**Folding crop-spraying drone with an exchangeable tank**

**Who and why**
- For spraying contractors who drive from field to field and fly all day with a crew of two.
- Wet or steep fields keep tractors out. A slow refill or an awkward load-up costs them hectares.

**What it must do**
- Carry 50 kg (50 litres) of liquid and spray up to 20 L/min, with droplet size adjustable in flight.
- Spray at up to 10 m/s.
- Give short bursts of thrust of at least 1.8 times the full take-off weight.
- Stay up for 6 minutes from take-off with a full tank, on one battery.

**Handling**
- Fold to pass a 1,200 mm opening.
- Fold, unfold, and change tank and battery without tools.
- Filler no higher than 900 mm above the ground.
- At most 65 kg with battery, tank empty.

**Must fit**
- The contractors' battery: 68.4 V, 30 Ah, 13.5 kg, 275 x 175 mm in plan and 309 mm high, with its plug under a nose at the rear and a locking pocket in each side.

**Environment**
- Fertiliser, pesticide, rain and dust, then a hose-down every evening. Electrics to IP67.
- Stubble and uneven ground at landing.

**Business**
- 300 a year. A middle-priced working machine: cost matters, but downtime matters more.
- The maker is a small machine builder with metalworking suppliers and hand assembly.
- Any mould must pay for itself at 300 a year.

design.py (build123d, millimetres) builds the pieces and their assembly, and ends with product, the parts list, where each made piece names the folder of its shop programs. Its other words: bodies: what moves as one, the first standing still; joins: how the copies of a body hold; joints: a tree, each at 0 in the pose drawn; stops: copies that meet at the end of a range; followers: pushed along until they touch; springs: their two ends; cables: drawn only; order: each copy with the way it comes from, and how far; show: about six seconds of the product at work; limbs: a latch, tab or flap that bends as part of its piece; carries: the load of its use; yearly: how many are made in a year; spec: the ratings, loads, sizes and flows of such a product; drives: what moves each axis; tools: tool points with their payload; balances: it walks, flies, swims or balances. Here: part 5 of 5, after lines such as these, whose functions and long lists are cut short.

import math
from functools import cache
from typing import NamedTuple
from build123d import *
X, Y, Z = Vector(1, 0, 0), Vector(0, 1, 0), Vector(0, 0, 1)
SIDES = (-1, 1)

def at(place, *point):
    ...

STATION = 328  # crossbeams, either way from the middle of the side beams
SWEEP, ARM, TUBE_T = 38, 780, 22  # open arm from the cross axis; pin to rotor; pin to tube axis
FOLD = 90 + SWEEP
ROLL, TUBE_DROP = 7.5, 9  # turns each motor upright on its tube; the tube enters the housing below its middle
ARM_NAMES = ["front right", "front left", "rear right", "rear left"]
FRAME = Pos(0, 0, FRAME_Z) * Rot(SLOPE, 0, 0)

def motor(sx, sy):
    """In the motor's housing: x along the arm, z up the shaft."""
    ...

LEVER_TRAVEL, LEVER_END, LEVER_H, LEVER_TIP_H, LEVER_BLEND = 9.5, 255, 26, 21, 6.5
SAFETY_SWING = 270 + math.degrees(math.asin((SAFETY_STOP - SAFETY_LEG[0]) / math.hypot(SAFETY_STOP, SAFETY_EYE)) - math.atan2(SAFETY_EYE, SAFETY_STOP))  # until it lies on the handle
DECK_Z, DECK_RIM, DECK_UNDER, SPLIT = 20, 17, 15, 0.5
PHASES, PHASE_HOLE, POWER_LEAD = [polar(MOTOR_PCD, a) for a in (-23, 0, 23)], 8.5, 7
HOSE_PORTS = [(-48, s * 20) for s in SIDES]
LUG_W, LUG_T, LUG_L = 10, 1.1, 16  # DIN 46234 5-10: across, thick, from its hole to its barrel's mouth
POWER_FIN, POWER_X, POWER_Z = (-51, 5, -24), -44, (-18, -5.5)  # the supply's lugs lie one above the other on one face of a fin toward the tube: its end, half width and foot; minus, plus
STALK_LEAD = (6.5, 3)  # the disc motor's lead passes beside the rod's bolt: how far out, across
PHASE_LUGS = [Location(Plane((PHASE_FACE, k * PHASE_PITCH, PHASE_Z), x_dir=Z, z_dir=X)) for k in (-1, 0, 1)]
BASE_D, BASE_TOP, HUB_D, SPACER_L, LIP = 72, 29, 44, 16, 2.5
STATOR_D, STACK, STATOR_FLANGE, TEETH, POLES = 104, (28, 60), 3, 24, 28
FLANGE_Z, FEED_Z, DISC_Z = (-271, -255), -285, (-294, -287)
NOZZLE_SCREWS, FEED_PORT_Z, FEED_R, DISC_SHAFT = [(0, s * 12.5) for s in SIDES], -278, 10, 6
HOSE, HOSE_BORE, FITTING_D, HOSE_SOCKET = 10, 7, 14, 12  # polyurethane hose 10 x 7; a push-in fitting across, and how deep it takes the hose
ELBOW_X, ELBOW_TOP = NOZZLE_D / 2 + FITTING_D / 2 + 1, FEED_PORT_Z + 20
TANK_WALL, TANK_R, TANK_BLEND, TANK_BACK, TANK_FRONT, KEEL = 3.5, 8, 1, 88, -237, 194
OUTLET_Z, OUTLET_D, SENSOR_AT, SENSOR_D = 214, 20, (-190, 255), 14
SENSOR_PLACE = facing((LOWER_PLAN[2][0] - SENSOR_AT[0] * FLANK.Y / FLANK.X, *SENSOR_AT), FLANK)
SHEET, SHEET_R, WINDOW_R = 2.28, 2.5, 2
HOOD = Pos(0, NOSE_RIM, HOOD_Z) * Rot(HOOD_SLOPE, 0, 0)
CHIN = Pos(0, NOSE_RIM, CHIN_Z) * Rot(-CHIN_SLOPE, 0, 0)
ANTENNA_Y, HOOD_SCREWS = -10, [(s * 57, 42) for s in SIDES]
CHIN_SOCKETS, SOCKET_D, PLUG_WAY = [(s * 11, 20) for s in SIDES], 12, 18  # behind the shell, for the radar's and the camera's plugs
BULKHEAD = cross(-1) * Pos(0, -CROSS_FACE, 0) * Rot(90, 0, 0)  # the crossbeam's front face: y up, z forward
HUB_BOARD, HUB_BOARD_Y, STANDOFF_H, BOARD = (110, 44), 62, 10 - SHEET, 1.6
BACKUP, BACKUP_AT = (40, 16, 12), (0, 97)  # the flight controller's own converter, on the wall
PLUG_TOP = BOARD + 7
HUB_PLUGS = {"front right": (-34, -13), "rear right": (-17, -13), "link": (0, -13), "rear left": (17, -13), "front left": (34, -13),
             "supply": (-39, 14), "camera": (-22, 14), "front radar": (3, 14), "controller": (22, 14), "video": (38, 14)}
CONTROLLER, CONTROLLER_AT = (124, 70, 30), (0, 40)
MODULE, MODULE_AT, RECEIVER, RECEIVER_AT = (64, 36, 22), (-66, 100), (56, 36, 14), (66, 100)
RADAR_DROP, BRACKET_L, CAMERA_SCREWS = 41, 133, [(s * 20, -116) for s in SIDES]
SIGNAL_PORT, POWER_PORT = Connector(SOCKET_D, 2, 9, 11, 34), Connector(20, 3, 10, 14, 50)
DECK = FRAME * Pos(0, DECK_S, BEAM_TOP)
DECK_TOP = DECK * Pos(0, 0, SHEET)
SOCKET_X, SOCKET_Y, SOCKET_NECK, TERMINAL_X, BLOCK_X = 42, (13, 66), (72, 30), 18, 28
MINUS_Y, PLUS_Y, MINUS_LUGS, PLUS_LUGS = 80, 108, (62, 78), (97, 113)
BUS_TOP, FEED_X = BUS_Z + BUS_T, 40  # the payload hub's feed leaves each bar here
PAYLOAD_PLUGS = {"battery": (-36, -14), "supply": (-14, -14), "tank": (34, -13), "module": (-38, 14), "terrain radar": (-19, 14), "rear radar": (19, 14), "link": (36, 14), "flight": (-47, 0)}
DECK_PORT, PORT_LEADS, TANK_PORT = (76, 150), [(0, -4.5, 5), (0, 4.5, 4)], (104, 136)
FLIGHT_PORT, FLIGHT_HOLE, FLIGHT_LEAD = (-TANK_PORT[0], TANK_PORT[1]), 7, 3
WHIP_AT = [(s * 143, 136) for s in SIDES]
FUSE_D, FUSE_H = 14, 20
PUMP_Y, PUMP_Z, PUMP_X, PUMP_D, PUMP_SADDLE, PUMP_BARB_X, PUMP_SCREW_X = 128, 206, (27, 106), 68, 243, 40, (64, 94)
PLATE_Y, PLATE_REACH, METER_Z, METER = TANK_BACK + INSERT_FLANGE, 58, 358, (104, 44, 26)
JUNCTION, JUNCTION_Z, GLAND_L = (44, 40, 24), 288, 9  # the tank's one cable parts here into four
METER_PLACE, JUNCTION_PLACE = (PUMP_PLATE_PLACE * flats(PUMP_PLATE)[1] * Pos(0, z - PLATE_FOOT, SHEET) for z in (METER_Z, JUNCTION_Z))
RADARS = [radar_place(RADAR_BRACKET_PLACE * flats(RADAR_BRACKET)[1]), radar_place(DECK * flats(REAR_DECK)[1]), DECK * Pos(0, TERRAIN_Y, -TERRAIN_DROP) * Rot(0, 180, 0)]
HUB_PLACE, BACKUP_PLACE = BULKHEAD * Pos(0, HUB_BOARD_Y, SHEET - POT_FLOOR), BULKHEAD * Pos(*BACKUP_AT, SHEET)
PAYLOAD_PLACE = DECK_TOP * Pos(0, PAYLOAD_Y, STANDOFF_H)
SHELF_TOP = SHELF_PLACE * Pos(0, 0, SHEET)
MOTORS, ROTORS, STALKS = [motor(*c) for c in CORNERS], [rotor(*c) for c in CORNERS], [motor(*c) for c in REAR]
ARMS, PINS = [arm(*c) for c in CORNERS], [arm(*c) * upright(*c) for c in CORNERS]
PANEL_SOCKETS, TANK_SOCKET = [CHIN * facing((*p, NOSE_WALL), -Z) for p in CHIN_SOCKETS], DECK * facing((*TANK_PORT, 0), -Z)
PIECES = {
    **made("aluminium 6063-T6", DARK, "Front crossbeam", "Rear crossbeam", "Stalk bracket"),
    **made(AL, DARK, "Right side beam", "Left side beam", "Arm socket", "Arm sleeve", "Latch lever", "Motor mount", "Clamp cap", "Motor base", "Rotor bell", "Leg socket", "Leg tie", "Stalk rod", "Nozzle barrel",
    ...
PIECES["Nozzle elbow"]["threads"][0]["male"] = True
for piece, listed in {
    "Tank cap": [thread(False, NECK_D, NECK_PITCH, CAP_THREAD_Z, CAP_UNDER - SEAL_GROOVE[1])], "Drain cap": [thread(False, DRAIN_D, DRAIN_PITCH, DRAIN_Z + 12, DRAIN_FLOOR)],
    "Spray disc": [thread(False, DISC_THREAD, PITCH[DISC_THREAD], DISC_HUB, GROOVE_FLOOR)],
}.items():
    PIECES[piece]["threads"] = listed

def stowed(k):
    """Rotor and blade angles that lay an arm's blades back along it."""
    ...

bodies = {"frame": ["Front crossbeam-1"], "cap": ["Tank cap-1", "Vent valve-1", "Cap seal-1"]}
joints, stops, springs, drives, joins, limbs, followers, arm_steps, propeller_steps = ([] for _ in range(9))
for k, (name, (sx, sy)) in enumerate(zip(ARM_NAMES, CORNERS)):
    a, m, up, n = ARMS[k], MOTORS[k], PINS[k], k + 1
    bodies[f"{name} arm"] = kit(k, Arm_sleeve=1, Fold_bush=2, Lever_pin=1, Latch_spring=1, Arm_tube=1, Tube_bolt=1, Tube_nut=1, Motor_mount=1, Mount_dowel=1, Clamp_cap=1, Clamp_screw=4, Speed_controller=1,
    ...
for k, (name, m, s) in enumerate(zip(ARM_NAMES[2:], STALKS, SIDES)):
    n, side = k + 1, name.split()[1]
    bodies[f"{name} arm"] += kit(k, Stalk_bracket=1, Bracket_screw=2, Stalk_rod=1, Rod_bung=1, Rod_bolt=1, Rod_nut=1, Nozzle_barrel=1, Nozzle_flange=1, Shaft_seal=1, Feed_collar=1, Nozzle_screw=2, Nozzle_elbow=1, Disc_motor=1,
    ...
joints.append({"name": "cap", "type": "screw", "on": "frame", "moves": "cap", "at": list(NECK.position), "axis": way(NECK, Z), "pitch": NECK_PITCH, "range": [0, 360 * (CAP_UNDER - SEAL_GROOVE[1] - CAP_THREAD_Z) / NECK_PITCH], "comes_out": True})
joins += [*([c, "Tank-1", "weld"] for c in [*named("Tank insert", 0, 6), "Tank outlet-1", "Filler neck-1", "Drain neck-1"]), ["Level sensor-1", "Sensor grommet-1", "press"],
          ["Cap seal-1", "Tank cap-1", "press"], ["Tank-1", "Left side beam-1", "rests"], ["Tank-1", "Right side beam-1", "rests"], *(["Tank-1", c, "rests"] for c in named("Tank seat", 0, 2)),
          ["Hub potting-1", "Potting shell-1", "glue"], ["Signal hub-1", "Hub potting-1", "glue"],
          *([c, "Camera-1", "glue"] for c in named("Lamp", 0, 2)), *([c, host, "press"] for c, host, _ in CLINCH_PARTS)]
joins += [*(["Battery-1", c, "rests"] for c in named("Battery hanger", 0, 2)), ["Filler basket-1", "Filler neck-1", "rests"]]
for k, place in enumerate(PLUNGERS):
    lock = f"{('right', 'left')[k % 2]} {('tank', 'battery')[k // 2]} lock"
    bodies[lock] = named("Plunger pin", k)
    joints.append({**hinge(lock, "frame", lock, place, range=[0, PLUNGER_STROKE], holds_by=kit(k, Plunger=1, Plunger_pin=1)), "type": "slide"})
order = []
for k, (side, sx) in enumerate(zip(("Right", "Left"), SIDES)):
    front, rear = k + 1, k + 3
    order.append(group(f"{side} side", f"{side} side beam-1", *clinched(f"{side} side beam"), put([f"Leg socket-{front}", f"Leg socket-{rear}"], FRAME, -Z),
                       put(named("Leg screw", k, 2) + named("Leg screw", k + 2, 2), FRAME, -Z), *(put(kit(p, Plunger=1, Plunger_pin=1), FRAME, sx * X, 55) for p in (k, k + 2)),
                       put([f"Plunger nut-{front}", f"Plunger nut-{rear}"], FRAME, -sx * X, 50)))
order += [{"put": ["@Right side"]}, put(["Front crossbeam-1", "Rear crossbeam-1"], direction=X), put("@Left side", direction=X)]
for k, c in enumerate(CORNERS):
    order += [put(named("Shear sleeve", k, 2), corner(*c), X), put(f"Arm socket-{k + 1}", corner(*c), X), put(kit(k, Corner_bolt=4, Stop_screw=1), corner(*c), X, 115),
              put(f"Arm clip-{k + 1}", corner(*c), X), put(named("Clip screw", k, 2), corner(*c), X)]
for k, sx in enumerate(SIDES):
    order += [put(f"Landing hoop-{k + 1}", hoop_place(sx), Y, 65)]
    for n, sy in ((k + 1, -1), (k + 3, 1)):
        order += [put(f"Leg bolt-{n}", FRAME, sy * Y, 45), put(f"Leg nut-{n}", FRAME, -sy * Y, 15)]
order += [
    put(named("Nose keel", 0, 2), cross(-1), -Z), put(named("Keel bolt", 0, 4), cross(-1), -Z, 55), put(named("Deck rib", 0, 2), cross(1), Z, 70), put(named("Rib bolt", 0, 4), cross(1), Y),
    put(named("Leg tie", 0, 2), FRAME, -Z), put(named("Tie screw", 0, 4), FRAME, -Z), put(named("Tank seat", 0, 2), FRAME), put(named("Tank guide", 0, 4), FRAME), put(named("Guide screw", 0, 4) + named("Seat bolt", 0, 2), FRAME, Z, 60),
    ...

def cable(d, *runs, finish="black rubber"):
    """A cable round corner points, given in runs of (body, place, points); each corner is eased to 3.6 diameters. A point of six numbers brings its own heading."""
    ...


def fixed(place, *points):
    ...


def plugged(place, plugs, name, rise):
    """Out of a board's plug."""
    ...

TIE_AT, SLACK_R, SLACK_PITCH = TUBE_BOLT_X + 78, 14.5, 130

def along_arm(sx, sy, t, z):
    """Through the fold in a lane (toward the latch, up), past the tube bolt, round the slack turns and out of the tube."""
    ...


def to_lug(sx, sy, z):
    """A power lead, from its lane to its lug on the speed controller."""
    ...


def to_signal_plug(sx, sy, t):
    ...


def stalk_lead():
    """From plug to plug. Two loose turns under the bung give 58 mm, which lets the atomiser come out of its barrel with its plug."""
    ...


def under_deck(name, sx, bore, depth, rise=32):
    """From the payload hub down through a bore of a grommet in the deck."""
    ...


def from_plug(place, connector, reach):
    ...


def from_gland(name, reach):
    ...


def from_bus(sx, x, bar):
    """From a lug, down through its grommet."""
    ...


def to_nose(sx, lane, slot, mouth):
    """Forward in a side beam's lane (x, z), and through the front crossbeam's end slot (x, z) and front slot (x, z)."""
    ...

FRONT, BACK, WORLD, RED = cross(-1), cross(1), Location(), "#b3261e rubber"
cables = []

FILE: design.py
for sx in SIDES:
    side = "right" if sx < 0 else "left"
    for bar, (front, rear), z, finish in ((MINUS_Y, MINUS_LUGS, -4.5, "black rubber"), (PLUS_Y, PLUS_LUGS, 4.5, RED)):
        cables += [cable(POWER_LEAD, from_bus(sx, front, bar), fixed(BACK, (sx * front, -5.5, z), (sx * 156, -5.5, z), (sx * 156, -56, z)),
                         fixed(FRAME, (sx * 156, 220, z), (sx * 156, -220, z)), fixed(FRONT, (sx * 152, 56, z), (sx * 152, 5, z)), *to_lug(sx, -1, z), finish=finish),
                   cable(POWER_LEAD, from_bus(sx, rear, bar), fixed(BACK, (sx * rear, 3, z), (sx * 146, 3, z)), *to_lug(sx, 1, z), finish=finish)]
    cables += [
        cable(4, plugged(HUB_PLACE, HUB_PLUGS, f"front {side}", 26), fixed(FRONT, (sx * 23, -63, 0), (sx * 23, -6, 0)), *to_signal_plug(sx, -1, 6)),
        cable(4, plugged(HUB_PLACE, HUB_PLUGS, f"rear {side}", 26), fixed(FRONT, (sx * 15, -63, 4), (sx * 15, 10, 4), (sx * 144, 10, 4), (sx * 144, 50, 4)),
              fixed(FRAME, (sx * 143.5, -245, 12), (sx * 148, -200, 14), (sx * 164, 170, 14), (sx * 164, 230, 0)), fixed(BACK, (sx * 162, -50, 0), (sx * 162, -11, 0)), *to_signal_plug(sx, 1, -11)),
        cable(5, from_gland(f"{side} pump", 50), fixed(WORLD, (sx * 85, 200, PUMP_Z), (sx * 85, PUMP_Y + PUMP_D / 2, PUMP_Z))),
        cable(2.5, fixed(DECK, *((*WHIP_AT[sx > 0], z) for z in (-8, -73)), (sx * 140, 90, -73), (sx * 140, 12, -73)), *to_nose(sx, (152, -33), (147, -8), (7, -8)),
              fixed(FRONT, (sx * 7, -54 + sx * 4, -8)), fixed(SHELF_TOP, (46, RECEIVER_AT[1] + sx * 5, 34), (46, RECEIVER_AT[1] + sx * 5, RECEIVER[2]))),
        cable(HOSE, fixed(WORLD, (sx * PUMP_BARB_X, PUMP_Y, PUMP_Z + 58), (sx * PUMP_BARB_X, PUMP_Y, PUMP_Z + 69)), fixed(METER_PLACE, (-sx * PUMP_BARB_X, -47, METER[2] / 2), (-sx * PUMP_BARB_X, -36, METER[2] / 2))),
        cable(HOSE, fixed(METER_PLACE, (-sx * PUMP_BARB_X, 36, METER[2] / 2), (-sx * PUMP_BARB_X, 85, METER[2] / 2)), fixed(BACK, (sx * 40, 4, -185), (sx * 40, 4, 3), (sx * 85, 13.5, 3), (sx * 140, 13.5, 3)),
              *along_arm(sx, 1, 5, 3),
              (f"rear {side} arm", motor(sx, 1), (HOSE_PORTS[0][0], sx * 14.5, 3 - TUBE_DROP), (HOSE_PORTS[0][0], sx * 23.5, -64), (18, sx * 28, -100), (ELBOW_X, 0, -135), (ELBOW_X, 0, ELBOW_TOP))),
        cable(STALK_LEAD[1], (f"rear {side} arm", motor(sx, 1), *stalk_lead()))]
PHASE_ENDS = [at(p, LUG_L, 0, POWER_LEAD / 2 + 0.2) for p in PHASE_LUGS]
cables += [cable(POWER_LEAD, (f"{name} arm", m, tuple(end), (*(end + Z), 0, 0, 1), (*p, DECK_Z - 1, 0, 0, 1), (*p, BASE_TOP + STATOR_FLANGE))) for name, m in zip(ARM_NAMES, MOTORS) for p, end in zip(PHASES, PHASE_ENDS)]
# shock cord, 20 N, from a tie round the leads ahead of their slack to the speed controller's strain relief
cables += [cable(3, (f"{name} arm", a, (TIE_AT, TUBE_T, 0)), (f"{name} arm", m, (POWER_FIN[0], 0, -TUBE_DROP))) for name, a, m in zip(ARM_NAMES, ARMS, MOTORS)]
SUPPLY = PAYLOAD_PLUGS["supply"]
cables += [
    cable(3, fixed(DECK_TOP, (FUSE_D / 2 - FEED_X, PLUS_Y, BUS_TOP + FUSE_H - 3), (SUPPLY[0] - 2, PLUS_Y, BUS_TOP + FUSE_H - 3)), fixed(PAYLOAD_PLACE, (SUPPLY[0] - 2, SUPPLY[1], 32), (SUPPLY[0] - 2, SUPPLY[1], PLUG_TOP)), finish=RED),
    cable(3, fixed(DECK_TOP, (4 - FEED_X, MINUS_Y, BUS_TOP + 1.5), (-30, MINUS_Y - 2, 38), (SUPPLY[0] + 2, MINUS_Y + 8, 42)), fixed(PAYLOAD_PLACE, (SUPPLY[0] + 2, SUPPLY[1], 34), (SUPPLY[0] + 2, SUPPLY[1], PLUG_TOP))),
    cable(3, fixed(DECK_TOP, (-36, SOCKET_Y[1], 46)), fixed(PAYLOAD_PLACE, (*PAYLOAD_PLUGS["battery"], 46 - STANDOFF_H), (*PAYLOAD_PLUGS["battery"], PLUG_TOP))),
    cable(6, plugged(PAYLOAD_PLACE, PAYLOAD_PLUGS, "tank", 34), fixed(DECK_TOP, (*TANK_PORT, STANDOFF_H + 34), (*TANK_PORT, POWER_PORT.tail - SHEET))),
    cable(5, *under_deck("module", -1, 0, 84), fixed(FRAME, (-130, STATION - 24, -31)), *to_nose(-1, (149, -27), (144, -3), (7, -3)), fixed(FRONT, (-7, -64, -3)), fixed(SHELF_TOP, (MODULE_AT[0] + MODULE[0] / 2, 96, 17))),
    cable(5, *under_deck("link", 1, 0, 84), fixed(FRAME, (130, STATION - 24, -31)), *to_nose(1, (149, -27), (144, -3), (7, -3)), fixed(FRONT, (7, -67, -3)), fixed(HUB_PLACE, *((*HUB_PLUGS["link"], z) for z in (30, PLUG_TOP)))),
    cable(FLIGHT_LEAD, plugged(PAYLOAD_PLACE, PAYLOAD_PLUGS, "flight", 24), fixed(DECK_TOP, (-70, FLIGHT_PORT[1], STANDOFF_H + 24), (*FLIGHT_PORT, STANDOFF_H + 24), (*FLIGHT_PORT, -76)),
          fixed(FRAME, (-135.5, STATION - 24, -32), (-155, STATION - 52, -27), (-155, -170, -27), (-148, -240, -10)), fixed(FRONT, (-141.5, 50, 1), (-141.5, 15, 1), (0, 15, 1)),
          fixed(BULKHEAD, (0, 1, 46), (-8, 78, 52), (-8, 94, 30)), fixed(BACKUP_PLACE, (-8, -3, BACKUP[2]))),
    cable(FLIGHT_LEAD, fixed(BACKUP_PLACE, (12, -3, BACKUP[2]), (12, -3, 32), (13, -22, 64)), fixed(SHELF_TOP, (16, 60, 60), (16, 60, CONTROLLER[2]))),
    cable(8, from_plug(TANK_SOCKET, POWER_PORT, 170), fixed(WORLD, (40, 250, 380)), fixed(JUNCTION_PLACE, *((0, 0, JUNCTION[2] + GLAND_L + z) for z in (75, 0)))),
    cable(4, from_gland("meter", 28), fixed(METER_PLACE, (0, 0, 60), (0, 0, METER[2]))),
    cable(3, from_gland("sensor", 22), fixed(WORLD, (135, 104, 455), (136, SENSOR_AT[0], 520), (131, SENSOR_AT[0], 350)), fixed(SENSOR_PLACE, (0, 0, 17), (0, 0, 4))),
    cable(4, *under_deck("rear radar", 1, 1, 48, 38), fixed(RADARS[1], (0, 0, -40), (0, 0, 0))),
    cable(4, *under_deck("terrain radar", -1, 1, 40, 38), fixed(RADARS[2], (0, 0, -32), (0, 0, 0))),
    cable(4, plugged(HUB_PLACE, HUB_PLUGS, "supply", 34), fixed(SHELF_TOP, (-44, 94, MODULE[2]))),
    cable(5, plugged(HUB_PLACE, HUB_PLUGS, "controller", 50), fixed(SHELF_TOP, (30, 66, 60), (30, 66, CONTROLLER[2]))),
    cable(3, plugged(HUB_PLACE, HUB_PLUGS, "video", 50), fixed(SHELF_TOP, (42, 66, 60), (42, 66, CONTROLLER[2]))),
    *(cable(4, plugged(HUB_PLACE, HUB_PLUGS, name, 48), fixed(SHELF_TOP, (x, 86, 22)), fixed(PANEL_SOCKETS[k], (0, 0, -SIGNAL_PORT.tail - 12), (0, 0, -SIGNAL_PORT.tail)))
      for k, (name, (x, _)) in enumerate(zip(("camera", "front radar"), CHIN_SOCKETS))),

    cable(4, from_plug(PANEL_SOCKETS[0], SIGNAL_PORT, 62), fixed(CHIN, (0, CAMERA_SCREWS[0][1], -26), (0, CAMERA_SCREWS[0][1], 0))),
    cable(4, from_plug(PANEL_SOCKETS[1], SIGNAL_PORT, 62), fixed(RADARS[0], (0, 0, -30), (0, 0, 0))),
    # its loop lets the shell come off far enough for a hand to reach the plug
    cable(3, fixed(HOOD, (0, ANTENNA_Y, -12), (0, ANTENNA_Y, -34), (-60, ANTENNA_Y, -40), (-60, -50, -60), (60, -50, -60), (60, ANTENNA_Y, -60)), fixed(SHELF_TOP, (40, 45, 60), (40, 45, CONTROLLER[2]))),
    cable(3, fixed(SHELF_TOP, (70, RECEIVER_AT[1], RECEIVER[2]), (70, RECEIVER_AT[1], 50), (54, 62, 50), (54, 62, CONTROLLER[2])))]
SPIN = {f"{n} rotor": hand * 1440 for n, hand in zip(ARM_NAMES, (-1, 1, 1, -1))}
SPRAY = {f"{side} {part}": turn for side in ("right", "left") for part, turn in (("disc", -1800), ("pump", 1800))}
STOW = {j: v + SPIN.get(j, 0) for k in range(4) for j, v in stowed(k).items()}
product = {
    "name": "JingHong M50 crop-spraying drone", "yearly": 300, "pieces": PIECES, "bodies": bodies, "joins": joins, "joints": joints, "stops": stops, "springs": springs,
    "limbs": limbs, "followers": followers, "drives": drives, "balances": True, "cables": cables, "order": order,
    "tools": [{"on": "Tank-1", "at": [0, -80, 570], "payload_kg": 50}],
    "carries": [{"on": ["Tank-1"], "newtons": 490}],
    "show": [{"move": {**SPIN, **SPRAY}, "seconds": 3.2, "steady": True}, {"move": {**STOW, **{f"{n} safety": SAFETY_SWING for n in ARM_NAMES}}, "seconds": 0.8},
             {"move": {f"{n} latch": LEVER_TRAVEL for n in ARM_NAMES}, "seconds": 0.3},
             {"move": {f"{n} fold": FOLD for n in ARM_NAMES[:2]}, "seconds": 1}, {"move": {f"{n} fold": FOLD for n in ARM_NAMES[2:]}, "seconds": 1}],
    # IP67: the bus and the coated payload hub lie in a gasketed box, the signal hub is potted up to its sealed plugs, the speed controllers' terminals are coated, and the bought units are sealed
    "spec": {"grams": 48100, "volts": 68.4, "ip": 67, "loads": [{"on": "Motor mount-3", "newtons": 560, "way": [0, 0, 1]}, {"joint": "rear right fold", "newton_metres": 92}], "flows": [
        *({"of": "water", "bar": 0.1, "in": [0, TANK_BACK - 40, OUTLET_Z], "out": [s * PUMP_BARB_X, PUMP_Y, PUMP_Z + 55 - HOSE_SOCKET], "bore": 6} for s in SIDES),
        *({"of": "water", "bar": 1, "in": list(at(m, ELBOW_X, 0, ELBOW_TOP - 2)), "out": list(at(m, FEED_R, 0, FEED_Z + 1)), "bore": 4} for m in STALKS)]},
}
